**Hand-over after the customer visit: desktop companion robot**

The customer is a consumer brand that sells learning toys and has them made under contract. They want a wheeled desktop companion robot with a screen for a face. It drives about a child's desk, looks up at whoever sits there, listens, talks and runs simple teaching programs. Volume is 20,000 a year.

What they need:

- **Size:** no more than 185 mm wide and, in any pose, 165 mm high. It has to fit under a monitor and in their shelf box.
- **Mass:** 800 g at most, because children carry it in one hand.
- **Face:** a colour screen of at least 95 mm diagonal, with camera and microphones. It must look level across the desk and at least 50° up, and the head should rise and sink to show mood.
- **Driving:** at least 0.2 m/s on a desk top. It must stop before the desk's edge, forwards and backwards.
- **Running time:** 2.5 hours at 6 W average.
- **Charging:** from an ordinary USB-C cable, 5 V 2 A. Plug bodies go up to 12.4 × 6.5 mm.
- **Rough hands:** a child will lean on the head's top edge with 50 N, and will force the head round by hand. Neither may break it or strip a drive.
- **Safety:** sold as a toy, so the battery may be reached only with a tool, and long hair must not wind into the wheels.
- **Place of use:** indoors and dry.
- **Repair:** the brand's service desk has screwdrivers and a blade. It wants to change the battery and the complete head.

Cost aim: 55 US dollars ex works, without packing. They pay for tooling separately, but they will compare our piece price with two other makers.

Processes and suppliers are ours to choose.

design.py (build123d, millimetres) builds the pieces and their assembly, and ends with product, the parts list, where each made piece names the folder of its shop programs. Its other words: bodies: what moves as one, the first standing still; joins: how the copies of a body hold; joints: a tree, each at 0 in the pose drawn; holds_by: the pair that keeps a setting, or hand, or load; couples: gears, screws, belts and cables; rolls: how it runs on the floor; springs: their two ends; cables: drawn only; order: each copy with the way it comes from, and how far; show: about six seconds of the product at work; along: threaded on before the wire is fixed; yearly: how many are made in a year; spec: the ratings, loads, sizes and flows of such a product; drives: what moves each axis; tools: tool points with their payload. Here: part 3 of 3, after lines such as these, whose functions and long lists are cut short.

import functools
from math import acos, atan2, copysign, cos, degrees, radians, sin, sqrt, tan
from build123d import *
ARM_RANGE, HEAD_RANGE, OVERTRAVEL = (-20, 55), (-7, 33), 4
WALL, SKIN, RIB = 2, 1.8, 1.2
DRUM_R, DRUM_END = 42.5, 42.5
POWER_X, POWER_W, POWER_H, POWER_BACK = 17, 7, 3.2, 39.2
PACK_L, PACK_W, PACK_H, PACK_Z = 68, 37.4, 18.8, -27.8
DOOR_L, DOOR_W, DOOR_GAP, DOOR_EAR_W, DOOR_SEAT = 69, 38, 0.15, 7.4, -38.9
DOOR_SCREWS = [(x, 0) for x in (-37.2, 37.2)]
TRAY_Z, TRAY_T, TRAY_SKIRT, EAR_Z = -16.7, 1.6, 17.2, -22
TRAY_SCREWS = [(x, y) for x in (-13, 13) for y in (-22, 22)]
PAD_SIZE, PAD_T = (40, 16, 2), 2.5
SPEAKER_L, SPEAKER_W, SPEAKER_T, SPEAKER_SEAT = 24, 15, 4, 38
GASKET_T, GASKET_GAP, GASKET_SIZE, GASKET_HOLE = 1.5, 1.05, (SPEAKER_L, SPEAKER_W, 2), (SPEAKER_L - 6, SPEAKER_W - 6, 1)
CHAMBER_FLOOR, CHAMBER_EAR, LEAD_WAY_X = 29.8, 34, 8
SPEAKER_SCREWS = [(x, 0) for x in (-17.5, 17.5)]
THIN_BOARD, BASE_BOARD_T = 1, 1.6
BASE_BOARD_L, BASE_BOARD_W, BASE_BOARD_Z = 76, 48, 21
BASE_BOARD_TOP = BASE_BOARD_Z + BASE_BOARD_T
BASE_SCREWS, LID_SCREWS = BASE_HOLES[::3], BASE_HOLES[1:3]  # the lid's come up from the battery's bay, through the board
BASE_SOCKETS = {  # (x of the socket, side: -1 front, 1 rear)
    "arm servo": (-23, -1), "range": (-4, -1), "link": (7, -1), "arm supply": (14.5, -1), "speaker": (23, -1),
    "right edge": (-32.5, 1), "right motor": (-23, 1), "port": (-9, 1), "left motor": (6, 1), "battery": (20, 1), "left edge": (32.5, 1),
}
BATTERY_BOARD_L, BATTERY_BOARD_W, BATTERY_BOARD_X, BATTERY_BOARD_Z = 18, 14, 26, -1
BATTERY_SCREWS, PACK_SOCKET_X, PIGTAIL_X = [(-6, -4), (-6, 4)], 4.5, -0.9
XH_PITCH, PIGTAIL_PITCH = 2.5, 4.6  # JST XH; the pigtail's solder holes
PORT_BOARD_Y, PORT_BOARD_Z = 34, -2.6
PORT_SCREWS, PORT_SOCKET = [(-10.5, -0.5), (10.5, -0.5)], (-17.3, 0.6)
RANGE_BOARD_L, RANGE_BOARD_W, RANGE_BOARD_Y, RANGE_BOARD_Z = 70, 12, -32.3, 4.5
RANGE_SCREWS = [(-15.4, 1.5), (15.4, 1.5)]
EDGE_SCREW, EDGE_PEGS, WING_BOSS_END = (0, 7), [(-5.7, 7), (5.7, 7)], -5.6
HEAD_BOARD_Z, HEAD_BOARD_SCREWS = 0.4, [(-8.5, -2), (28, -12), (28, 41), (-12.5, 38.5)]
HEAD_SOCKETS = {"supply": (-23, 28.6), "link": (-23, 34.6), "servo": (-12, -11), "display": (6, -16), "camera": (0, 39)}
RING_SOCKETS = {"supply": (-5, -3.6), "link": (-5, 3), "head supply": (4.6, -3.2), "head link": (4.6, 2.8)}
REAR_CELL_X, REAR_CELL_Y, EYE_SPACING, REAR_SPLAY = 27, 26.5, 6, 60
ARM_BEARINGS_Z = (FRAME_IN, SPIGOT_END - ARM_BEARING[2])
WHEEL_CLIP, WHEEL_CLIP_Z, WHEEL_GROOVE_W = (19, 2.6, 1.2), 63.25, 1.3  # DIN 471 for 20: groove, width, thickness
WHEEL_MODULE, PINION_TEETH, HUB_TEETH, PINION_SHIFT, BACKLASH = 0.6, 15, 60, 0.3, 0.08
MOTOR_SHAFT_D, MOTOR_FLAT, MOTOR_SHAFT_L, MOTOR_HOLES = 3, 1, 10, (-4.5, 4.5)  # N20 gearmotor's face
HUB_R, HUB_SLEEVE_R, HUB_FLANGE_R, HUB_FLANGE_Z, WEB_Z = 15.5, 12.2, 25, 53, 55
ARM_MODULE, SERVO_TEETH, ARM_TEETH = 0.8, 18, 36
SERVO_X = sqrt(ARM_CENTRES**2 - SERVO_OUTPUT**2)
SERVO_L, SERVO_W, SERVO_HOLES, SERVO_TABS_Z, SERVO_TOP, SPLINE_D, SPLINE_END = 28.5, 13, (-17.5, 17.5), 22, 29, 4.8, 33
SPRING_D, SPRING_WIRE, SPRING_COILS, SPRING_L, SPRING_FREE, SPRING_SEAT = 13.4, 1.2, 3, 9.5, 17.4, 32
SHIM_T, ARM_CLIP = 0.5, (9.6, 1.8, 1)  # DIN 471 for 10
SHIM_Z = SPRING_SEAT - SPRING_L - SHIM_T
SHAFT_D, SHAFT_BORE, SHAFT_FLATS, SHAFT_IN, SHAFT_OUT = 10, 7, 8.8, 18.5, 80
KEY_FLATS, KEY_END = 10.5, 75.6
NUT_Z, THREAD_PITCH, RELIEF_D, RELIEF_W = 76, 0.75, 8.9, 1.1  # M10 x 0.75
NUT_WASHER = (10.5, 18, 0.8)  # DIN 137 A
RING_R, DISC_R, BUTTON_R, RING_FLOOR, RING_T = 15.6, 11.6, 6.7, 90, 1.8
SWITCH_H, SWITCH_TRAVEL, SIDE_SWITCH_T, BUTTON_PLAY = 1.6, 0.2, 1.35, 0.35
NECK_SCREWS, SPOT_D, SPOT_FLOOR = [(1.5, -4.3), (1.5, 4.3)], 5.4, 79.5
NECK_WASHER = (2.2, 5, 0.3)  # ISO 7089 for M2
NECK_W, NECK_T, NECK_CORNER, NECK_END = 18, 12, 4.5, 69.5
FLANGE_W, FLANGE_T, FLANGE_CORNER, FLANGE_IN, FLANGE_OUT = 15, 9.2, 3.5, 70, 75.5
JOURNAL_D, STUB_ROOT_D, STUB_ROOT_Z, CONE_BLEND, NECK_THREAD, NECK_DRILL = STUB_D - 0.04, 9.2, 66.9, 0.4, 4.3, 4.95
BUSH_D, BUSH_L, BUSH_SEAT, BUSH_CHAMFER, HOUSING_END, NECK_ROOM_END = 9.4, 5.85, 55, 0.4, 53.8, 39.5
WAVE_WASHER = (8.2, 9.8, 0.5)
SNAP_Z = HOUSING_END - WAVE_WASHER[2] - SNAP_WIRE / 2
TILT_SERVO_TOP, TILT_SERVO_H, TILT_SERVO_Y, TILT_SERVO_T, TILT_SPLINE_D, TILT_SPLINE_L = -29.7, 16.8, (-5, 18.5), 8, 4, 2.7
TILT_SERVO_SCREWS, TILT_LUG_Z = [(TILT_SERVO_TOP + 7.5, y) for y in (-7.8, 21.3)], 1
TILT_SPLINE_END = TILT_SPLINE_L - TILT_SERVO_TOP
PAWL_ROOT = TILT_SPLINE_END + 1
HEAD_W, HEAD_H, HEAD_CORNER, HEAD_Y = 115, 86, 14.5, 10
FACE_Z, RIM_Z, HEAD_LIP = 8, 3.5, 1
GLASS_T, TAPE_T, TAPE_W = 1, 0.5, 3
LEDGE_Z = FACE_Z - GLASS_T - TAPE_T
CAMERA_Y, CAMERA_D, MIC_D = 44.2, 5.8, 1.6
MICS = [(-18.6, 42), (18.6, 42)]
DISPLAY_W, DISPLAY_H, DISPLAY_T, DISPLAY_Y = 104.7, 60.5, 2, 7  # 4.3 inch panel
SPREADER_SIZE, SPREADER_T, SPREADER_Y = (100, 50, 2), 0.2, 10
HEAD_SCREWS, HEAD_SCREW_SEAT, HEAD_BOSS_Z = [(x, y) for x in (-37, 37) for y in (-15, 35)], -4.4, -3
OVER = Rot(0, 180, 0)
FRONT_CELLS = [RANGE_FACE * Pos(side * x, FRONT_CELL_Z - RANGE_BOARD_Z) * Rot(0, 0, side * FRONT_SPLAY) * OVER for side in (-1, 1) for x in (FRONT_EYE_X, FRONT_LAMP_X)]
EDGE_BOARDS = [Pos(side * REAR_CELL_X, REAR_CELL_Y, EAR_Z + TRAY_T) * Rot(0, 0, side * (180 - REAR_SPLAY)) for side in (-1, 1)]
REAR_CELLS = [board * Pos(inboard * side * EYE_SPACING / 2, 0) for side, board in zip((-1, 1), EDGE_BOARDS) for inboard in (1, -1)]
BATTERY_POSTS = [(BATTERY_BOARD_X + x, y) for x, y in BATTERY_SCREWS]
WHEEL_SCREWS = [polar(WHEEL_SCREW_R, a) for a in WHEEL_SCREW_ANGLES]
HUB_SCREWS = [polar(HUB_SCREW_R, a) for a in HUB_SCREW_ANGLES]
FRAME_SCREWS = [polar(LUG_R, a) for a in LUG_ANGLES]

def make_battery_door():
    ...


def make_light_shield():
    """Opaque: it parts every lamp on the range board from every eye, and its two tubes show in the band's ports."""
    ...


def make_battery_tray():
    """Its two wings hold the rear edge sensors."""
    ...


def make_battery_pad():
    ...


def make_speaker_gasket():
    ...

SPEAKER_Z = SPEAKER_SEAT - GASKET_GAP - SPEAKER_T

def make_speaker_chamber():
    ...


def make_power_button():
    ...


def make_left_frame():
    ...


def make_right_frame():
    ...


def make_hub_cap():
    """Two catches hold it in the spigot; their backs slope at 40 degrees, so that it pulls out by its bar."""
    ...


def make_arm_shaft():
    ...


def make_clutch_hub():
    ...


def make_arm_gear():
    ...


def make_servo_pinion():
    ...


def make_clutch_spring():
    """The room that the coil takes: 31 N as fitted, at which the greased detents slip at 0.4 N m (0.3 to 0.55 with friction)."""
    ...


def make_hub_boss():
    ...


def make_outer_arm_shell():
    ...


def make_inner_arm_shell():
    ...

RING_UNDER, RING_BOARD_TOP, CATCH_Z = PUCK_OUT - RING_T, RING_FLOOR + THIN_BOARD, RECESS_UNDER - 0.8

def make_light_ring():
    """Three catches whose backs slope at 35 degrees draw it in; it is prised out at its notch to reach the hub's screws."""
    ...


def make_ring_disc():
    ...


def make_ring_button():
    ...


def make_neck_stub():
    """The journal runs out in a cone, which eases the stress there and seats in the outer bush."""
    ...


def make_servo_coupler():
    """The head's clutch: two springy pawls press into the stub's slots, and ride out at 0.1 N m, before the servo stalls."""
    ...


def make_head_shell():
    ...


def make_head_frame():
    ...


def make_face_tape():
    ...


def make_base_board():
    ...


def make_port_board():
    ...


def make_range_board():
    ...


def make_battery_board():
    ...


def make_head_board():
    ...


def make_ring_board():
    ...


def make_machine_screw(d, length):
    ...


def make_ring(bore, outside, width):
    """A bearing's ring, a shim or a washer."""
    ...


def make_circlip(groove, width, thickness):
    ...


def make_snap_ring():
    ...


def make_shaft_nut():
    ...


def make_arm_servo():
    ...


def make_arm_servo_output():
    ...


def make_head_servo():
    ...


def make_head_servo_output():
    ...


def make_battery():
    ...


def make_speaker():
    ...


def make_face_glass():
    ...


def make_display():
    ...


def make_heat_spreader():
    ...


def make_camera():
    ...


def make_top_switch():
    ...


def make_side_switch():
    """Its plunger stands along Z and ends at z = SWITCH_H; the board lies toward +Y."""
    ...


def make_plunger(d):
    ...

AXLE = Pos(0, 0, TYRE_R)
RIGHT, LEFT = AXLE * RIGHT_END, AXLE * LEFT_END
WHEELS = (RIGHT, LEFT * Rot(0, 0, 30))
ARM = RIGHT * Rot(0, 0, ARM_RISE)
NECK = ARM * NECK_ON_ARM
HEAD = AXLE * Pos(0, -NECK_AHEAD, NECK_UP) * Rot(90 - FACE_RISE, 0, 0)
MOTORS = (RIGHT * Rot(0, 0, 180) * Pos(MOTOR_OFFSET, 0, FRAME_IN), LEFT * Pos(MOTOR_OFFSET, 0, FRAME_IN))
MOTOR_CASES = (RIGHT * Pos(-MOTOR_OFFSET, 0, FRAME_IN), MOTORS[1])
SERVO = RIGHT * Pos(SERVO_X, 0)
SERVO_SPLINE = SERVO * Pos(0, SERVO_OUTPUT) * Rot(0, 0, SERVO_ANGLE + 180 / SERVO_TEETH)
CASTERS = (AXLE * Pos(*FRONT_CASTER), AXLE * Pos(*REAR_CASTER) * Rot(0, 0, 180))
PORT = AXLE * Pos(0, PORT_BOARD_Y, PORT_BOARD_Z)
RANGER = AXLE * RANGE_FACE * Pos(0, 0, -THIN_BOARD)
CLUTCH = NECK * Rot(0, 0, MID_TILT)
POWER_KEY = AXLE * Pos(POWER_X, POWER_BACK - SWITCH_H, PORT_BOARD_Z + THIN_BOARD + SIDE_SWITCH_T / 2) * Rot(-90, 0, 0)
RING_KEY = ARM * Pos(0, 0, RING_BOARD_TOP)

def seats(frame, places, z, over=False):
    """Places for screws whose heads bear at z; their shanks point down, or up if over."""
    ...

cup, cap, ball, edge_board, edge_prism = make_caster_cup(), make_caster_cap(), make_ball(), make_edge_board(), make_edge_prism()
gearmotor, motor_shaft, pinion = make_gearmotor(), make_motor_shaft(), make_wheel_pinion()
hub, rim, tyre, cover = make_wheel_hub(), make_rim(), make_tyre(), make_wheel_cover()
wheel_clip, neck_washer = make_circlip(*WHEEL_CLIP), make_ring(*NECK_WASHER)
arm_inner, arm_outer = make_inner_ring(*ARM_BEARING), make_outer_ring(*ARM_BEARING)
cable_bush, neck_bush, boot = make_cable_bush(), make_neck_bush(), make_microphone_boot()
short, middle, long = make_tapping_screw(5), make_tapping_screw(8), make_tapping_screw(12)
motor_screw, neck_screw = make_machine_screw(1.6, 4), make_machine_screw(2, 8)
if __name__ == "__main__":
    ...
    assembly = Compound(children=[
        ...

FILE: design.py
        *[AXLE * place * edge_prism for place in FRONT_CELLS + REAR_CELLS],  # Edge prism
        *[AXLE * place * edge_board for place in EDGE_BOARDS],  # Edge board
        *[AXLE * place * Pos(*EDGE_SCREW, THIN_BOARD) * short for place in EDGE_BOARDS],  # Edge screw
        AXLE * Pos(0, 0, PACK_Z) * make_battery(),  # Battery-1
        AXLE * make_battery_door(),  # Battery door-1
        *[place * middle for place in seats(AXLE, DOOR_SCREWS, DOOR_SEAT - TRAY_T, True)],  # Door screw
        AXLE * Pos(0, 0, TRAY_Z - PAD_T) * make_battery_pad(),  # Battery pad-1
        AXLE * make_battery_tray(),  # Battery tray-1
        *[place * middle for place in seats(AXLE, TRAY_SCREWS, EAR_Z + TRAY_T)],  # Tray screw
        AXLE * Pos(BATTERY_BOARD_X, 0, BATTERY_BOARD_Z) * make_battery_board(),  # Battery board-1
        *[place * middle for place in seats(AXLE, BATTERY_POSTS, BATTERY_BOARD_Z + BASE_BOARD_T)],  # Battery board screw
        AXLE * Pos(0, 0, BASE_BOARD_Z) * make_base_board(),  # Base board-1
        *[place * middle for place in seats(AXLE, BASE_SCREWS, BASE_BOARD_TOP)],  # Base board screw
        *[place * middle for place in seats(AXLE, LID_SCREWS, BASE_BOARD_Z - TRAY_T, True)],  # Lid screw
        PORT * make_port_board(),  # Port board-1
        POWER_KEY * make_side_switch(),  # Power switch-1
        POWER_KEY * make_plunger(1),  # Power switch plunger-1
        *[place * short for place in seats(PORT, PORT_SCREWS, THIN_BOARD)],  # Port screw
        AXLE * Pos(POWER_X, POWER_BACK, 0) * Rot(-90, 0, 0) * make_power_button(),  # Power button-1
        RANGER * make_range_board(),  # Range board-1
        AXLE * make_light_shield(),  # Light shield-1
        *[place * middle for place in seats(RANGER, RANGE_SCREWS, 0, True)],  # Range screw
        AXLE * Pos(0, 0, SPEAKER_SEAT - GASKET_T) * make_speaker_gasket(),  # Speaker gasket-1
        AXLE * Pos(0, 0, SPEAKER_Z) * make_speaker(),  # Speaker-1
        AXLE * make_speaker_chamber(),  # Speaker chamber-1
        *[place * middle for place in seats(AXLE, SPEAKER_SCREWS, CHAMBER_EAR - WALL, True)],  # Speaker screw
        RIGHT * make_right_frame(),  # Right frame-1
        LEFT * make_left_frame(),  # Left frame-1
        *[place * middle for end in (RIGHT, LEFT) for place in seats(end, FRAME_SCREWS, DRUM_END)],  # Frame screw
        *[place * gearmotor for place in MOTOR_CASES],  # Gearmotor
        *[place * motor_shaft for place in MOTORS],  # Motor shaft
        *[place * Pos(0, y, WALL) * motor_screw for place in MOTOR_CASES for y in MOTOR_HOLES],  # Motor screw
        *[place * pinion for place in MOTORS],  # Wheel pinion
        *[wheel * hub for wheel in WHEELS],  # Wheel hub
        *[wheel * rim for wheel in WHEELS],  # Rim
        *[wheel * tyre for wheel in WHEELS],  # Tyre
        *[wheel * cover for wheel in WHEELS],  # Wheel cover
        *[place * long for wheel in WHEELS for place in seats(wheel, WHEEL_SCREWS, HUB_FLANGE_Z, True)],  # Wheel screw
        *[wheel * Pos(0, 0, WHEEL_CLIP_Z) * wheel_clip for wheel in WHEELS],  # Wheel circlip
        LEFT * make_hub_cap(),  # Hub cap-1
        SERVO * make_arm_servo(),  # Arm servo-1
        SERVO_SPLINE * make_arm_servo_output(),  # Arm servo output-1
        SERVO_SPLINE * make_servo_pinion(),  # Servo pinion-1
        SERVO_SPLINE * Pos(0, 0, SPLINE_END + 1.5) * make_machine_screw(2, 5),  # Pinion screw-1
        *[place * middle for place in seats(SERVO, [(0, y) for y in SERVO_HOLES], SERVO_TABS_Z - 2, True)],  # Arm servo screw
        *[RIGHT * Pos(0, 0, z) * arm_inner for z in ARM_BEARINGS_Z],  # Arm bearing inner ring
        *[RIGHT * Pos(0, 0, z) * arm_outer for z in ARM_BEARINGS_Z],  # Arm bearing outer ring
        ARM * make_arm_shaft(),  # Arm shaft-1
        ARM * make_clutch_hub(),  # Clutch hub-1
        ARM * make_arm_gear(),  # Arm gear-1
        ARM * Pos(0, 0, SPRING_SEAT - SPRING_L) * make_clutch_spring(),  # Clutch spring-1
        ARM * Pos(0, 0, SHIM_Z) * make_ring(SHAFT_D + 0.1, 16, SHIM_T),  # Clutch shim-1
        ARM * Pos(0, 0, SHIM_Z - ARM_CLIP[2]) * Rot(0, 0, 180) * make_circlip(*ARM_CLIP),  # Clutch circlip-1
        *[ARM * place * cable_bush for place in (Pos(0, 0, SHAFT_IN) * OVER, Pos(0, 0, SHAFT_OUT))],  # Cable bush
        ARM * make_hub_boss(),  # Hub boss-1
        ARM * Pos(0, 0, NUT_Z) * make_ring(*NUT_WASHER),  # Spring washer-1
        ARM * Pos(0, 0, NUT_Z + NUT_WASHER[2]) * make_shaft_nut(),  # Shaft nut-1
        ARM * make_inner_arm_shell(),  # Inner arm shell-1
        ARM * make_outer_arm_shell(),  # Outer arm shell-1
        ARM * Pos(0, 0, RING_FLOOR) * make_ring_board(),  # Ring board-1
        RING_KEY * make_top_switch(),  # Ring switch-1
        RING_KEY * make_plunger(1.5),  # Ring switch plunger-1
        *[place * long for place in seats(ARM, HUB_SCREWS, RING_BOARD_TOP)],  # Hub screw
        ARM * make_ring_button(),  # Ring button-1
        ARM * make_ring_disc(),  # Ring disc-1
        ARM * make_light_ring(),  # Light ring-1
        NECK * make_neck_stub(),  # Neck stub-1
        *[place * neck_washer for place in seats(NECK, NECK_SCREWS, SPOT_FLOOR)],  # Neck washer
        *[place * neck_screw for place in seats(NECK, NECK_SCREWS, SPOT_FLOOR + NECK_WASHER[2])],  # Neck screw
        NECK * Pos(0, 0, HOUSING_END - WAVE_WASHER[2]) * make_ring(*WAVE_WASHER),  # Wave washer-1
        NECK * Pos(0, 0, SNAP_Z) * Rot(0, 0, 110) * make_snap_ring(),  # Snap ring-1
        *[NECK * Pos(0, 0, BUSH_SEAT + k * BUSH_L) * neck_bush for k in (0, 1)],  # Neck bush
        CLUTCH * make_servo_coupler(),  # Servo coupler-1
        CLUTCH * Pos(0, 0, PAWL_ROOT) * make_machine_screw(2, 4),  # Coupler screw-1
        CLUTCH * make_head_servo_output(),  # Head servo output-1
        HEAD * make_head_servo(),  # Head servo-1
        *[place * short for place in seats(HEAD, TILT_SERVO_SCREWS, TILT_LUG_Z + 1)],  # Head servo screw
        HEAD * make_head_shell(),  # Head shell-1
        HEAD * make_head_frame(),  # Head frame-1
        *[place * middle for place in seats(HEAD, HEAD_SCREWS, HEAD_SCREW_SEAT, True)],  # Head screw
        HEAD * Pos(0, 0, HEAD_BOARD_Z) * OVER * make_head_board(),  # Head board-1
        *[place * short for place in seats(HEAD, HEAD_BOARD_SCREWS, HEAD_BOARD_Z - THIN_BOARD, True)],  # Head board screw
        *[HEAD * Pos(x, y) * boot for x, y in MICS],  # Microphone boot
        HEAD * Pos(0, CAMERA_Y) * make_camera(),  # Camera-1

        HEAD * Pos(0, DISPLAY_Y, FACE_Z - GLASS_T - DISPLAY_T) * make_display(),  # Display-1
        HEAD * Pos(0, SPREADER_Y, FACE_Z - GLASS_T - DISPLAY_T) * make_heat_spreader(),  # Heat spreader-1
        HEAD * Pos(0, HEAD_Y, LEDGE_Z) * make_face_tape(),  # Face tape-1
        HEAD * Pos(0, 0, FACE_Z - GLASS_T) * make_face_glass(),  # Face glass-1
    ])


WHITE, GREY, BLACK = "white plastic", "#b4b4b4 plastic", "black plastic"
MADE = {
    "Lower shell": ("PC-ABS", WHITE), "Upper shell": ("PC-ABS", WHITE), "Sensor band": ("PC", "#0a0a0c plastic"), "Bumper": ("PC-ABS", WHITE),
    "Caster cup": ("acetal (POM)", WHITE), "Caster cap": ("acetal (POM)", WHITE),
    "Battery door": ("PC-ABS", WHITE), "Edge prism": ("PC", "clear"), "Light shield": ("ABS", BLACK), "Battery tray": ("ABS", BLACK),
    "Battery pad": ("foam", "black foam"), "Power button": ("ABS", GREY),
    "Speaker chamber": ("ABS", BLACK), "Speaker gasket": ("foam", "black foam"),
    "Right frame": ("PA6-GF30", BLACK), "Left frame": ("PA6-GF30", BLACK),
    "Wheel pinion": ("PA6", WHITE), "Wheel hub": ("acetal (POM)", WHITE), "Rim": ("ABS", GREY),
    "Tyre": ("TPE", "#616161 rubber"), "Wheel cover": ("ABS", "#cfcfcd plastic"), "Hub cap": ("ABS", "#cfcfcd plastic"),
    "Arm shaft": ("free-cutting steel 11SMnPb30", "nickel"), "Clutch hub": ("zinc", "zinc"), "Arm gear": ("acetal (POM)", WHITE),
    "Servo pinion": ("PA6-GF30", BLACK), "Clutch spring": ("spring steel", "steel"), "Cable bush": ("TPE", "black rubber"),
    "Hub boss": ("PC-ABS", GREY), "Inner arm shell": ("PC-ABS", WHITE), "Outer arm shell": ("PC-ABS", WHITE),
    "Light ring": ("PC", "#7a7a7a plastic"), "Ring disc": ("ABS", WHITE), "Ring button": ("ABS", WHITE),
    "Neck stub": ("zinc", "zinc"), "Neck bush": ("acetal (POM)", WHITE), "Servo coupler": ("acetal (POM)", WHITE),
    "Head shell": ("PC-ABS", WHITE), "Head frame": ("PC-ABS", BLACK), "Face tape": ("foam", "black foam"), "Microphone boot": ("silicone", "black rubber"),
    **{f"{name} board": ("FR4", "green") for name in ("Base", "Battery", "Port", "Ring", "Head")}, "Range board": ("FR4", "black"), "Edge board": ("FR4", "black"),
}
TAPPING_SCREWS = {
    5: ("Edge", "Port", "Head servo", "Head board"),
    8: ("Bumper", "Door", "Tray", "Base board", "Battery board", "Range", "Lid", "Speaker", "Frame", "Arm servo", "Head"),
    12: ("Wheel", "Hub"),
}
GEARMOTOR = "gear motor N20 6 V 50:1 with Hall encoder, 0.6 A stall"
ARM_SERVO = "mini servo 5 V, 180 degrees, metal gears, 0.3 N m, with potentiometer, 1 A stall"
HEAD_SERVO = "flat micro servo 8 mm 5 V, metal gears, 0.16 N m, with potentiometer, 0.5 A stall"


def thread(male, d, pitch, start, end):
    return {"male": male, "d": d, "pitch": pitch, "from": list(start), "to": list(end)}


def bought(name, material, finish, grams, **more):
    return {"bought": name, "material": material, "finish": finish, "grams": grams, **more}


pieces = {
    **{name: {"folder": name.lower().replace(" ", "_"), "material": material, "finish": finish} for name, (material, finish) in MADE.items()},
    **{f"{name} screw": {"bought": f"TAPPING 2x{length}"} for length, names in TAPPING_SCREWS.items() for name in names},
    # The machine screws come with a locking patch.
    "Motor screw": {"bought": "ISO7045 M1.6x4"},
    "Pinion screw": {"bought": "ISO7045 M2x5"},
    "Coupler screw": {"bought": "ISO7045 M2x4"},
    "Neck screw": {"bought": "ISO7045 M2x8"},
    "Neck washer": {"bought": "ISO7089 M2"},
    "Caster ball": bought("precision ball 12 mm, nylon", "PA6", WHITE, 1),
    "Arm bearing inner ring": bought("ball bearing 6700-2Z 10x15x4", "steel", "steel", 0.7),
    "Arm bearing outer ring": bought("ball bearing 6700-2Z 10x15x4", "steel", "steel", 1.2),
    "Wheel circlip": bought("circlip DIN 471 20x1.2", "spring steel", "blackened steel", 1.3, flexible=True),
    "Clutch circlip": bought("circlip DIN 471 10x1", "spring steel", "blackened steel", 0.3, flexible=True),
    "Snap ring": bought("round wire snap ring clip DIN 7993 A 8, wire 0.8", "spring steel", "steel", 0.08, flexible=True),
    "Clutch shim": bought("shim washer DIN 988 10x16x0.5", "steel", "steel", 0.5),
    "Wave washer": bought("wave washer 8.2x9.8, free height 0.9, 10 N as fitted", "spring steel", "steel", 0.05),
    "Spring washer": bought("curved spring washer DIN 137 A 10", "spring steel", "steel", 1),  # pressed flat by the nut
    "Shaft nut": bought("panel nut M10x0.75, 13 across flats", "steel", "nickel", 1.6, threads=[thread(False, SHAFT_D, THREAD_PITCH, (0, 0, 0), (0, 0, 3))]),
    "Gearmotor": bought(GEARMOTOR, "steel", "steel", 11.5, threads=[thread(False, 1.6, 0.35, (0, y, 0), (0, y, -2.8)) for y in MOTOR_HOLES]),
    "Motor shaft": bought(GEARMOTOR, "steel", "steel", 0.7),
    "Arm servo": bought(ARM_SERVO, "ABS", BLACK, 17),
    "Arm servo output": bought(ARM_SERVO, "brass", "brass", 1, threads=[thread(False, 2, 0.4, (0, 0, SPLINE_END), (0, 0, SPLINE_END - 4.5))]),
    "Head servo": bought(HEAD_SERVO, "aluminium", "dark grey paint", 8.3),
    "Head servo output": bought(HEAD_SERVO, "steel", "steel", 0.7, threads=[thread(False, 2, 0.4, (0, 0, TILT_SPLINE_END), (0, 0, TILT_SPLINE_END - 4))]),
    "Battery": bought("lithium-ion battery pack 2S 18650, 7.4 V 2500 mAh, with protection circuit and 100k NTC thermistor", "PVC", "#2b5fb0 plastic", 98),
    "Speaker": bought("speaker 24x15, 8 ohm 1 W", "ABS", BLACK, 3),
    "Face glass": bought("toughened cover glass 1 mm, black border, cut and drilled to size", "glass", "#0d0d0c plastic", 23),
    "Display": bought("IPS display module 4.3 inch 480x272, quad SPI, slim backlight made to order, with flex tail, 3.3 V 0.6 W", "glass", BLACK, 30),
    "Heat spreader": bought("graphite sheet 0.2 mm, self-adhesive, cut to size", "graphite", "#3c3c3e plastic", 1.7),
    "Camera": bought("camera module 2 MP fixed focus with flex tail, 2.8 V", "ABS", "#2c2c2e plastic", 0.5),
    **{f"Power switch{part}": bought("tactile switch EVQ-P7, side push, 12 V 50 mA", "PA6", BLACK, grams) for part, grams in (("", 0.03), (" plunger", 0.002))},
    **{f"Ring switch{part}": bought("tactile switch B3U-1000P, 12 V 50 mA", "PA6", BLACK, grams) for part, grams in (("", 0.03), (" plunger", 0.002))},
}
pieces["Servo coupler"]["flexible"] = True  # its two pawls are leaf springs
pieces["Arm shaft"]["threads"] = [thread(True, SHAFT_D, THREAD_PITCH, (0, 0, KEY_END + RELIEF_W), (0, 0, SHAFT_OUT))]
pieces["Neck stub"]["threads"] = [thread(False, 2, 0.4, (x, y, FLANGE_OUT), (x, y, FLANGE_OUT - NECK_THREAD)) for x, y in NECK_SCREWS]


def copies(*names):
    """Copy names from "Name" or ("Name", count)."""
    return [f"{name}-{k + 1}" for item in names for name, count in [item if isinstance(item, tuple) else (item, 1)] for k in range(count)]


def point(frame, x, y, z):
    return [round(v, 3) for v in (frame * Pos(x, y, z)).position]


def way(frame, x, y, z):
    return [round(v, 5) for v in ((frame * Pos(x, y, z)).position - frame.position).normalized()]


def wheel_parts(n):
    return [f"{name}-{n}" for name in ("Wheel hub", "Rim", "Tyre", "Wheel cover")] + wheel_screws(n)


def wheel_screws(n):
    return [f"Wheel screw-{3 * n - k}" for k in (2, 1, 0)]


def put(names, direction, travel):
    return {"put": [names] if isinstance(names, str) else names, "from": direction, "travel": travel}


def bearing(n):
    return [f"Arm bearing inner ring-{n}", f"Arm bearing outer ring-{n}"]


def strand(d, finish, corners, radius, aside=0):
    """A wire beside the line through corners (body, frame, x, y, z), which bends round each with that radius."""
    spots = [Vector(*point(*corner[1:])) for corner in corners]
    runs = [(b - a).normalized() for a, b in zip(spots, spots[1:])]
    beside = Vector(1, 0, 0) * aside if abs(runs[0].X) < 0.5 else Vector(0, 0, 1).cross(runs[0]) * aside
    through = [(corners[0][0], spots[0] + beside, runs[0])]
    for corner, spot, before, after in zip(corners[1:], spots[1:], runs, runs[1:]):
        bend = before.get_angle(after)
        reach = radius * tan(radians(bend) / 2)
        through.append((corner[0], spot - before * reach + beside, before))
        beside = beside.rotate(Axis((0, 0, 0), before.cross(after)), bend)
        through.append((corner[0], spot + after * reach + beside, after))
    through.append((corners[-1][0], spots[-1] + beside, runs[-1]))
    kept = [p for p, last in zip(through, [None] + through) if not last or (p[1] - last[1]).length > 0.3]
    return {"d": d, "finish": finish, "through": [[body, [round(v, 2) for v in spot], [round(v, 3) for v in run]] for body, spot, run in kept]}


def lead(d, colour, corners, radius=None):
    """Two strands side by side: the supply with its signal wires, and the black return."""
    return [strand(d, f"{finish} rubber", corners, radius or 3.7 * d, side * d / 2) for finish, side in ((colour, -1), ("black", 1))]


def flex_tail(corners):
    return strand(0.2, "#b8741a plastic", corners, 2.2)


def on(body, frame, *corners):
    return [(body, frame, *corner) for corner in corners]


def drum_lead(socket, drop, *corners):
    """Corners of a lead that leaves its socket on the base board, and turns down that far from the middle."""
    x, side = BASE_SOCKETS[socket]
    z = BASE_BOARD_TOP + 1.5
    return on("drum", AXLE, (x, side * (BASE_BOARD_W / 2 - 1), z), (x, side * drop, z), *corners)


UP, DOWN, FRONT, BACK, TO_RIGHT, TO_LEFT = [0, 0, 1], [0, 0, -1], [0, -1, 0], [0, 1, 0], [-1, 0, 0], [1, 0, 0]
FACE, BEHIND = way(HEAD, 0, 0, 1), way(HEAD, 0, 0, -1)
OUTWARD, INWARD = (TO_RIGHT, TO_LEFT), (TO_LEFT, TO_RIGHT)
SIDES = ("right", "left")
SOCKET_Z, FLEX_Z = (HEAD_BOARD_Z - THIN_BOARD - height for height in (1.5, 0.9))

PIGTAIL_Z, PACK_LEAD_X, RING_SOCKET_Z = BASE_BOARD_Z - 3.3, BATTERY_BOARD_X + PACK_SOCKET_X, RING_FLOOR - 0.8
POLES = (("red rubber", -1), ("black rubber", 1))
HEAD_LEAD_D, HEAD_LEAD_X = 2.2, -46.3  # five wires in a silicone sleeve; where they leave the stub

# Supply
#   VBUS  5 V 2 A from the USB Type-C socket on the port board, by the port lead, to the charger on the base board
#   VBAT  7.4 V 2.5 Ah pack, whose lead (AWG 22, with the thermistor's wire) plugs into the battery board in the roof of its bay;
#         that board's pigtail plugs in under the base board; 3 A fuse; 0.8 A in use, 3.4 A for a moment if all drives stall
#   VSW   VBAT behind a switch that the rear button closes and the base controller holds. It feeds the bridges and the 5 V converter,
#         so a long press or the watchdog, which let go of it, cut every drive within milliseconds
#   +5V   step-down converter from VSW, 3 A down to an empty pack: arm servo 1 A, amplifier 0.3 A, and behind a 2 A fuse ring 0.4 A and head 1.2 A
#   +3V3  a regulator on the base board (0.15 A, and 0.15 A more in the lamps' pulses) and a converter on the head board (0.7 A)
# Drives and sensors
#   wheel motors, 0.6 A at stall   two bridges of the DRV8848 on VSW, limited to 6 V by pulse width; like six-wire leads with the encoder, to like sockets
#   arm servo                      +5V and a timer output of the base controller; three-wire lead
#   head servo                     +5V and an output of the head's processor; three-wire lead
#   edge and range sensors         analogue inputs of the base controller, read each millisecond with the lamp on and off: no difference, as over
#                                  a drop or in blinding light, brakes the motors. Lifting, a stall or a silent head puts the bridges to sleep
#   slip of a clutch               the accelerometers of head and base disagree with the servos' angles; a sweep from stop to stop seats the clutch again
#   ring lamps, button and head    shaft leads from the base board to the ring board: supply (two AWG 28) and link (four AWG 32: lamps, button, serial pair)
#   head                           head lead from the ring board through arm and stub: supply (two AWG 28) and serial pair with its ground (three AWG 32),
#                                  which carries the sound too
#   display, camera                their own flex tails to the head board; the microphones are on it
# Shaft and head leads come with their JST ACH plugs on, 1.4 thick: 3, 4.2 and 5.4 wide for two, three and four ways. The wider plug is threaded first.
cables = [
    *[strand(1.3, finish, on("drum", AXLE, *[(PACK_LEAD_X, y, z) for y, z in (
        (pole * XH_PITCH, BATTERY_BOARD_Z - 6), (pole * XH_PITCH, -16), (-12, -16), (-12, -3), (-23, -3), (-23, -14), (-15, -20.3))]), 4, pole * 0.7) for finish, pole in POLES],
    *[strand(1.3, finish, on("drum", AXLE, *[(BASE_SOCKETS["battery"][0] + pole * XH_PITCH, y, PIGTAIL_Z) for y in (BASE_BOARD_W / 2, 34.2)],
                             *[(28 + pole * 1.5, y, 11.6 - pole) for y in (34.2, 14)],
                             *[(BATTERY_BOARD_X + PIGTAIL_X, pole * PIGTAIL_PITCH, z) for z in (11.6 - pole, BATTERY_BOARD_Z + BASE_BOARD_T)]), 4) for finish, pole in POLES],
    *lead(1.1, "red", drum_lead("port", 29.3, (-9, 29.3, 14), (PORT_SOCKET[0], PORT_BOARD_Y + PORT_SOCKET[1], 7), (PORT_SOCKET[0], PORT_BOARD_Y + PORT_SOCKET[1], PORT_BOARD_Z + 3))),
    *lead(0.9, "white", drum_lead("right motor", 28.5, (-23, 28.5, 16.5), (-15.9, 22.5, 14), (-15.9, 22.5, 9))),
    *lead(0.9, "white", drum_lead("left motor", 28.5, (6, 28.5, 15), (15.9, 22.5, 12.5), (15.9, 22.5, 9))),
    *lead(0.9, "orange", drum_lead("arm servo", 29.5, (-23, -29.5, 15.5), (-14, -29.5, 14), (-9, -29.5, -6), (6, -29, -10), (6, -SERVO_X, -10), (1, -SERVO_X, -10))),
    *lead(1, "white", drum_lead("range", 29.8, (-4, -29.8, 18), (0, -29.8, 13.5), (0, -29.8, RANGE_BOARD_Z + 4))),
    *[wire for name, side in zip(SIDES, (-1, 1)) for wire in lead(0.8, "white", drum_lead(
        f"{name} edge", 29.3, (side * 32, 32.6, 14), (side * 32, 32.6, -4), (side * REAR_CELL_X, 31, -8.5), *[(side * REAR_CELL_X, REAR_CELL_Y, z) for z in (-11, -17.5)]))],
    *lead(0.7, "red", on("drum", AXLE, (23, -23, 24.1), (23, -27.8, 24.1), (16, -24.5, 28.5), (8, -16, 32.3), (8, -5, 32.3))),
    *[wire for socket, colour, (x, y), aside in (("arm supply", "red", RING_SOCKETS["supply"], -1.2), ("link", "white", RING_SOCKETS["link"], 1.2))
      for wire in lead(0.9, colour, drum_lead(socket, 28.5, (BASE_SOCKETS[socket][0], -28.5, 6), (11, -12, aside), (8, 0, aside))
                       + on("arm", ARM, (0, aside, 12), (0, aside, RING_SOCKET_Z), (x, y, RING_SOCKET_Z)))],
    *lead(HEAD_LEAD_D / 2, "red", on("arm", ARM, (RING_SOCKETS["head link"][0] + 2, 0, RING_SOCKET_Z - 0.4), (19, 0, 86.4), (28.8, 0, 77.1), (41, 0, 77.1))
          + on("arm", NECK, (-10, 0, 77.1), (0, 0, 77.1))
          + on("head", HEAD, (HEAD_LEAD_X, 0, 0), (HEAD_LEAD_X, 12, -1.5), *[(x, HEAD_SOCKETS["supply"][1], -1.7) for x in (HEAD_LEAD_X, -22)]), 3 * HEAD_LEAD_D),
    *lead(0.7, "orange", on("head", HEAD, (-17, TILT_SERVO_Y[0], SOCKET_Z), *[(x, HEAD_SOCKETS["servo"][1], SOCKET_Z) for x in (-17, -11)])),
    flex_tail(on("head", HEAD, (6, -17.5, 4.85), (6, -21.5, 4.6), (6, -21.5, FLEX_Z), (6, -15, FLEX_Z))),
    flex_tail(on("head", HEAD, (0, CAMERA_Y - 1, 2.75), (0, CAMERA_Y - 1, FLEX_Z), (0, 38, FLEX_Z))),
]


def caster_steps(n):
    return {"group": f"caster {n}", "steps": [{"put": [f"Caster cup-{n}"]}, put(f"Caster ball-{n}", UP, 19), put(f"Caster cap-{n}", UP, 9)]}


def motor_steps(n):
    return [
        put([f"Gearmotor-{n}", f"Motor shaft-{n}"], INWARD[n - 1], 15),
        put([f"Motor screw-{2 * n - 1}", f"Motor screw-{2 * n}"], OUTWARD[n - 1], 8),
        put(f"Wheel pinion-{n}", OUTWARD[n - 1], 10),
    ]


def wheel_steps(n):
    out, back = OUTWARD[n - 1], INWARD[n - 1]
    return [
        {"group": f"{SIDES[n - 1]} wheel", "steps": [
            {"put": [f"Wheel hub-{n}"]}, put(f"Rim-{n}", out, 25), put(f"Tyre-{n}", out, 26), put(f"Wheel cover-{n}", out, 14), put(wheel_screws(n), back, 24),
        ]},
        put(f"@{SIDES[n - 1]} wheel", out, 30),
        put(f"Wheel circlip-{n}", out, 10),
    ]


# Service: the door frees the battery, its plug and the lid's two screws, and the lid opens the drum with wheels and arm in place.
# The left wheel comes off behind its cap. Behind the light ring, three screws free the ring board; with its plugs out, the arm comes off,
# or the head by the two screws at the arm's end, and its lead draws out of the arm.
order = [
    {"put": ["Lower shell-1"]},
    caster_steps(2), put("@caster 2", DOWN, 13),
    caster_steps(1),
    {"group": "bumper", "steps": [{"put": ["Bumper-1"]}, put("@caster 1", DOWN, 13)]},
    put("@bumper", DOWN, 16), put(copies(("Bumper screw", 2)), UP, 40),
    {"group": "tray", "steps": [
        {"put": ["Battery tray-1"]}, put("Battery pad-1", DOWN, 8),
        put(copies(("Edge prism", 8))[4:], UP, 10), put(copies(("Edge board", 2)), UP, 10), put(copies(("Edge screw", 2)), UP, 10),
        put("Battery board-1", UP, 25), put(copies(("Battery board screw", 2)), UP, 30),
    ]},
    put("@tray", UP, 32), put(copies(("Tray screw", 4)), UP, 50),
    {"group": "port board", "steps": [{"put": ["Port board-1"]}, put(copies("Power switch", "Power switch plunger"), UP, 5)]},
    put("@port board", UP, 12), put(copies(("Port screw", 2)), UP, 12), put("Power button-1", UP, 10),
    {"group": "right side", "steps": [
        {"put": ["Right frame-1"]}, put(bearing(1), TO_LEFT, 25), put(bearing(2), TO_RIGHT, 8), *motor_steps(1),
        put("Arm shaft-1", TO_RIGHT, 52), put("Clutch hub-1", TO_LEFT, 32), put("Arm gear-1", TO_LEFT, 30), put("Clutch spring-1", TO_LEFT, 25),
        # The circlip's lugs lie over the flat that faces down and ahead, away from the tray's thick post.
        put("Clutch shim-1", TO_LEFT, 15), put("Clutch circlip-1", TO_LEFT, 15), put("Cable bush-1", TO_LEFT, 12),
        {"group": "arm servo", "steps": [{"put": ["Arm servo-1", "Arm servo output-1"]}, put("Servo pinion-1", TO_RIGHT, 6), put("Pinion screw-1", TO_RIGHT, 10)]},
        put("@arm servo", TO_LEFT, 30), put(copies(("Arm servo screw", 2)), TO_LEFT, 32),
    ]},
    put("@right side", TO_RIGHT, 50),
    {"group": "left side", "steps": [{"put": ["Left frame-1"]}, *motor_steps(2)]},
    put("@left side", TO_LEFT, 36),
    put([f"Frame screw-{n}" for n in (1, 2)], TO_RIGHT, 12), put([f"Frame screw-{n}" for n in (3, 4)], TO_LEFT, 12),
    # The shaft leads are pushed through the shaft until their outer plugs lie in its end. Each lead is plugged into the base board as its unit goes in.
    put("Base board-1", UP, 25), put(copies(("Base board screw", 2)), UP, 30),
    {"group": "band", "steps": [
        {"put": ["Sensor band-1"]}, put("Light shield-1", BACK, 20), put(copies(("Edge prism", 4)), BACK, 18), put("Range board-1", BACK, 15), put(copies(("Range screw", 2)), BACK, 20),
    ]},
    put("@band", UP, 50),
    {"group": "lid", "steps": [
        {"put": ["Upper shell-1"]}, put("Speaker gasket-1", DOWN, 42), put("Speaker-1", DOWN, 42), put("Speaker chamber-1", DOWN, 42), put(copies(("Speaker screw", 2)), DOWN, 42),
    ]},
    put("@lid", UP, 45), put(copies(("Lid screw", 2)), DOWN, 72),
    # The pack is plugged in through its open bay, and follows its lead.
    put("Battery-1", DOWN, 26), put("Battery door-1", DOWN, 12), put(copies(("Door screw", 2)), DOWN, 12),
    *wheel_steps(1), *wheel_steps(2), put("Hub cap-1", TO_LEFT, 15),
    put("Hub boss-1", TO_RIGHT, 16), put("Spring washer-1", TO_RIGHT, 12), put("Shaft nut-1", TO_RIGHT, 12), put("Cable bush-2", TO_RIGHT, 10),
    {"group": "face", "steps": [
        {"put": ["Head frame-1"]}, put("Camera-1", BEHIND, 14), put(copies(("Microphone boot", 2)), BEHIND, 14),
        put("Head board-1", BEHIND, 8), put(copies(("Head board screw", 4)), BEHIND, 10),
        {"group": "screen", "steps": [{"put": ["Face glass-1"]}, put("Display-1", BEHIND, 6), put("Heat spreader-1", BEHIND, 5)]},
        put("Face tape-1", FACE, 5), put("@screen", FACE, 6),
    ]},
    # The head lead is threaded through the stub and laid in its slot before the servo goes in, and plugged in before the face closes the head.
    {"group": "head", "steps": [
        {"put": ["Head shell-1"]}, put("Neck bush-1", TO_RIGHT, 16), put("Neck bush-2", TO_RIGHT, 10), put("Neck stub-1", TO_RIGHT, 30),
        *[{"put": [name], "path": [[12.2, 0, 0], [15 * v for v in FACE]]} for name in ("Wave washer-1", "Snap ring-1")],
        {"group": "head servo", "steps": [{"put": ["Head servo-1", "Head servo output-1"]}, put("Servo coupler-1", TO_RIGHT, 6), put("Coupler screw-1", TO_RIGHT, 16)]},
        {"put": ["@head servo"], "path": [[3, 0, 0], [16 * v for v in FACE]]}, put(copies(("Head servo screw", 2)), FACE, 14),
        put("@face", FACE, 15), put(copies(("Head screw", 4)), BEHIND, 14),
    ]},
    # The lead's free end passes the inner shell's collar, is laid along the open shell, and comes out through the outer shell's hub.
    {"group": "arm", "steps": [
        {"put": ["Inner arm shell-1"]}, put("@head", TO_LEFT, 10), put("Outer arm shell-1", TO_RIGHT, 16),
        put(copies(("Neck washer", 2)), TO_RIGHT, 6), put(copies(("Neck screw", 2)), TO_RIGHT, 14),
    ]},
    {"put": ["@arm"], "path": [[-5, 0, 0], [80 * v for v in way(ARM, 1, 0, 0)]]},
    # Shaft and head leads are drawn out of the hub and plugged into the back of the ring board; their slack goes into the hub boss.
    {"group": "ring board", "steps": [{"put": ["Ring board-1"]}, put(copies("Ring switch", "Ring switch plunger"), TO_RIGHT, 5)]},
    put("@ring board", TO_RIGHT, 10), put(copies(("Hub screw", 3)), TO_RIGHT, 20),
    put("Ring button-1", TO_RIGHT, 8), put("Ring disc-1", TO_RIGHT, 8), put("Light ring-1", TO_RIGHT, 12),
]

product = {
    "name": "Wheeled desktop companion robot",
    "yearly": 20000,
    "pieces": pieces,
    "bodies": {
        "drum": ["Lower shell-1"],
        "right wheel": wheel_parts(1),
        "left wheel": wheel_parts(2),
        "right motor": ["Motor shaft-1", "Wheel pinion-1"],
        "left motor": ["Motor shaft-2", "Wheel pinion-2"],
        "front ball": ["Caster ball-1"],
        "rear ball": ["Caster ball-2"],
        "arm servo": copies("Arm servo output", "Servo pinion", "Pinion screw"),
        "arm": copies(
            "Arm shaft", ("Arm bearing inner ring", 2), "Clutch hub", "Arm gear", "Clutch spring", "Clutch shim", "Clutch circlip", ("Cable bush", 2),
            "Hub boss", "Spring washer", "Shaft nut", "Inner arm shell", "Outer arm shell", "Ring board", "Ring switch", ("Hub screw", 3), "Ring disc", "Light ring",
            "Neck stub", ("Neck screw", 2), ("Neck washer", 2), "Wave washer", "Snap ring", "Servo coupler", "Coupler screw", "Head servo output",
        ),
        "power button": copies("Power button", "Power switch plunger"),
        "ring button": copies("Ring button", "Ring switch plunger"),
        "head": copies(
            "Head shell", ("Neck bush", 2), "Head servo", ("Head servo screw", 2), "Head frame", ("Head screw", 4), "Head board", ("Head board screw", 4),
            ("Microphone boot", 2), "Camera", "Display", "Heat spreader", "Face tape", "Face glass",
        ),
    },
    "joins": [
        ["Caster cup-1", "Bumper-1", "snap"], ["Caster cup-2", "Lower shell-1", "snap"],
        *[[f"Wheel pinion-{n}", f"Motor shaft-{n}", "press"] for n in (1, 2)],  # home against the end of the flat, which carries the torque
        *[[f"Wheel circlip-{n}", f"{side.capitalize()} frame-1", "snap"] for n, side in enumerate(SIDES, 1)],
        *[[f"Tyre-{n}", f"Rim-{n}", "press"] for n in (1, 2)],  # stretched over the rim's keys
        *[[f"Arm bearing outer ring-{n}", "Right frame-1", "press"] for n in (1, 2)],
        *[[f"Cable bush-{n}", "Arm shaft-1", "press"] for n in (1, 2)],
        *[[f"Neck bush-{n}", "Head shell-1", "press"] for n in (1, 2)],  # between the housing's shoulder and the stub's cone
        ["Hub cap-1", "Left frame-1", "snap"],  # ramps, not ledges: it pulls out at about 20 N
        ["Servo coupler-1", "Head servo output-1", "press"], ["Servo coupler-1", "Neck stub-1", "clamp"],
        ["Outer arm shell-1", "Inner arm shell-1", "glue"],  # solvent cement all round the lap, and on the bulkheads
        ["Light ring-1", "Outer arm shell-1", "snap"],
        ["Power switch-1", "Port board-1", "solder"], ["Ring switch-1", "Ring board-1", "solder"],
        ["Battery pad-1", "Battery tray-1", "glue"], ["Speaker gasket-1", "Upper shell-1", "glue"],
        ["Face tape-1", "Head frame-1", "glue"], ["Face glass-1", "Face tape-1", "glue"], ["Display-1", "Face glass-1", "glue"],
        ["Heat spreader-1", "Display-1", "glue"], ["Camera-1", "Head frame-1", "glue"],
    ],
    "joints": [
        *[{"name": f"{side} wheel", "type": "hinge", "on": "drum", "moves": f"{side} wheel", "at": point(end, 0, 0, WEB_Z), "axis": TO_LEFT} for side, end in zip(SIDES, (RIGHT, LEFT))],
        *[{"name": f"{side} motor", "type": "hinge", "on": "drum", "moves": f"{side} motor", "at": point(motor, 0, 0, 0), "axis": TO_LEFT} for side, motor in zip(SIDES, MOTORS)],
        *[{"name": name, "type": "ball", "on": "drum", "moves": name, "at": point(place, 0, 0, 0), "axis": TO_LEFT} for name, place in zip(("front ball", "rear ball"), CASTERS)],
        {"name": "arm", "type": "hinge", "on": "drum", "moves": "arm", "at": point(RIGHT, 0, 0, WEB_Z), "axis": TO_RIGHT, "range": list(ARM_RANGE)},
        {"name": "arm servo", "type": "hinge", "on": "drum", "moves": "arm servo", "at": point(SERVO_SPLINE, 0, 0, SERVO_TOP), "axis": TO_RIGHT},
        {"name": "head", "type": "hinge", "on": "arm", "moves": "head", "at": point(NECK, 0, 0, (NECK_END + HOUSING_END) / 2), "axis": TO_RIGHT, "range": list(HEAD_RANGE)},
        *[{"name": name, "type": "slide", "on": body, "moves": name, "at": point(key, 0, 0, SWITCH_H), "axis": way(key, 0, 0, -1), "range": [0, SWITCH_TRAVEL], "holds_by": "hand"}
          for name, body, key in (("power button", "drum", POWER_KEY), ("ring button", "arm", RING_KEY))],  # the switch's dome returns them
    ],
    "couples": [
        *[{"follows": f"{side} motor", "drive": f"{side} wheel", "ratio": -HUB_TEETH / PINION_TEETH, "between": [f"Wheel pinion-{n}", f"Wheel hub-{n}"]} for n, side in enumerate(SIDES, 1)],
        {"follows": "arm servo", "drive": "arm", "ratio": -ARM_TEETH / SERVO_TEETH, "between": ["Servo pinion-1", "Arm gear-1"]},
    ],
    "drives": [
        *[{"joint": f"{side} wheel", "by": [f"Gearmotor-{n}", f"Motor shaft-{n}"], "rated": 0.05, "peak": 0.16, "speed": 330} for n, side in enumerate(SIDES, 1)],
        {"joint": "arm", "by": ["Arm servo-1", "Arm servo output-1"], "rated": 0.18, "peak": 0.4, "speed": 90},
        {"joint": "head", "by": ["Head servo-1", "Head servo output-1"], "rated": 0.05, "peak": 0.1, "speed": 120},  # its clutch sets the peak, as the arm's does
    ],
    "tools": [{"on": "Face glass-1", "at": point(HEAD, 0, CAMERA_Y, FACE_Z), "payload_kg": 0}],  # the arm carries nothing but the head
    "springs": [{"copy": "Clutch spring-1", "from": ["arm", point(ARM, 0, 0, SHIM_Z + SHIM_T)], "to": ["arm", point(ARM, 0, 0, SPRING_SEAT)]}],
    "rolls": {"along": FRONT, "wheels": [[f"{side} wheel", f"Tyre-{n}"] for n, side in enumerate(SIDES, 1)] + [["front ball.turn", "Caster ball-1"]]},
    "cables": cables,
    "order": order,
    "show": [
        {"move": {"roll": 120}, "seconds": 1.2},
        {"move": {"arm": 45, "head": -5}, "seconds": 1.2},
        {"move": {"arm": 20, "head": 25}, "seconds": 0.8},
        {"light": True, "seconds": 0.4},
        {"move": {"arm": -16, "head": 0}, "seconds": 1},
        {"move": {"roll": 0, "arm": 0}, "seconds": 1.4},
    ],
    "spec": {
        "size": [166, 104, 140], "grams": 700, "volts": 7.4, "watts": 6, "run_hours": 2.5,
        "loads": [{"on": "Head shell-1", "newtons": 50, "way": DOWN, "at": point(HEAD, 0, HEAD_Y + HEAD_H / 2, RIM_Z)}],
    },
}
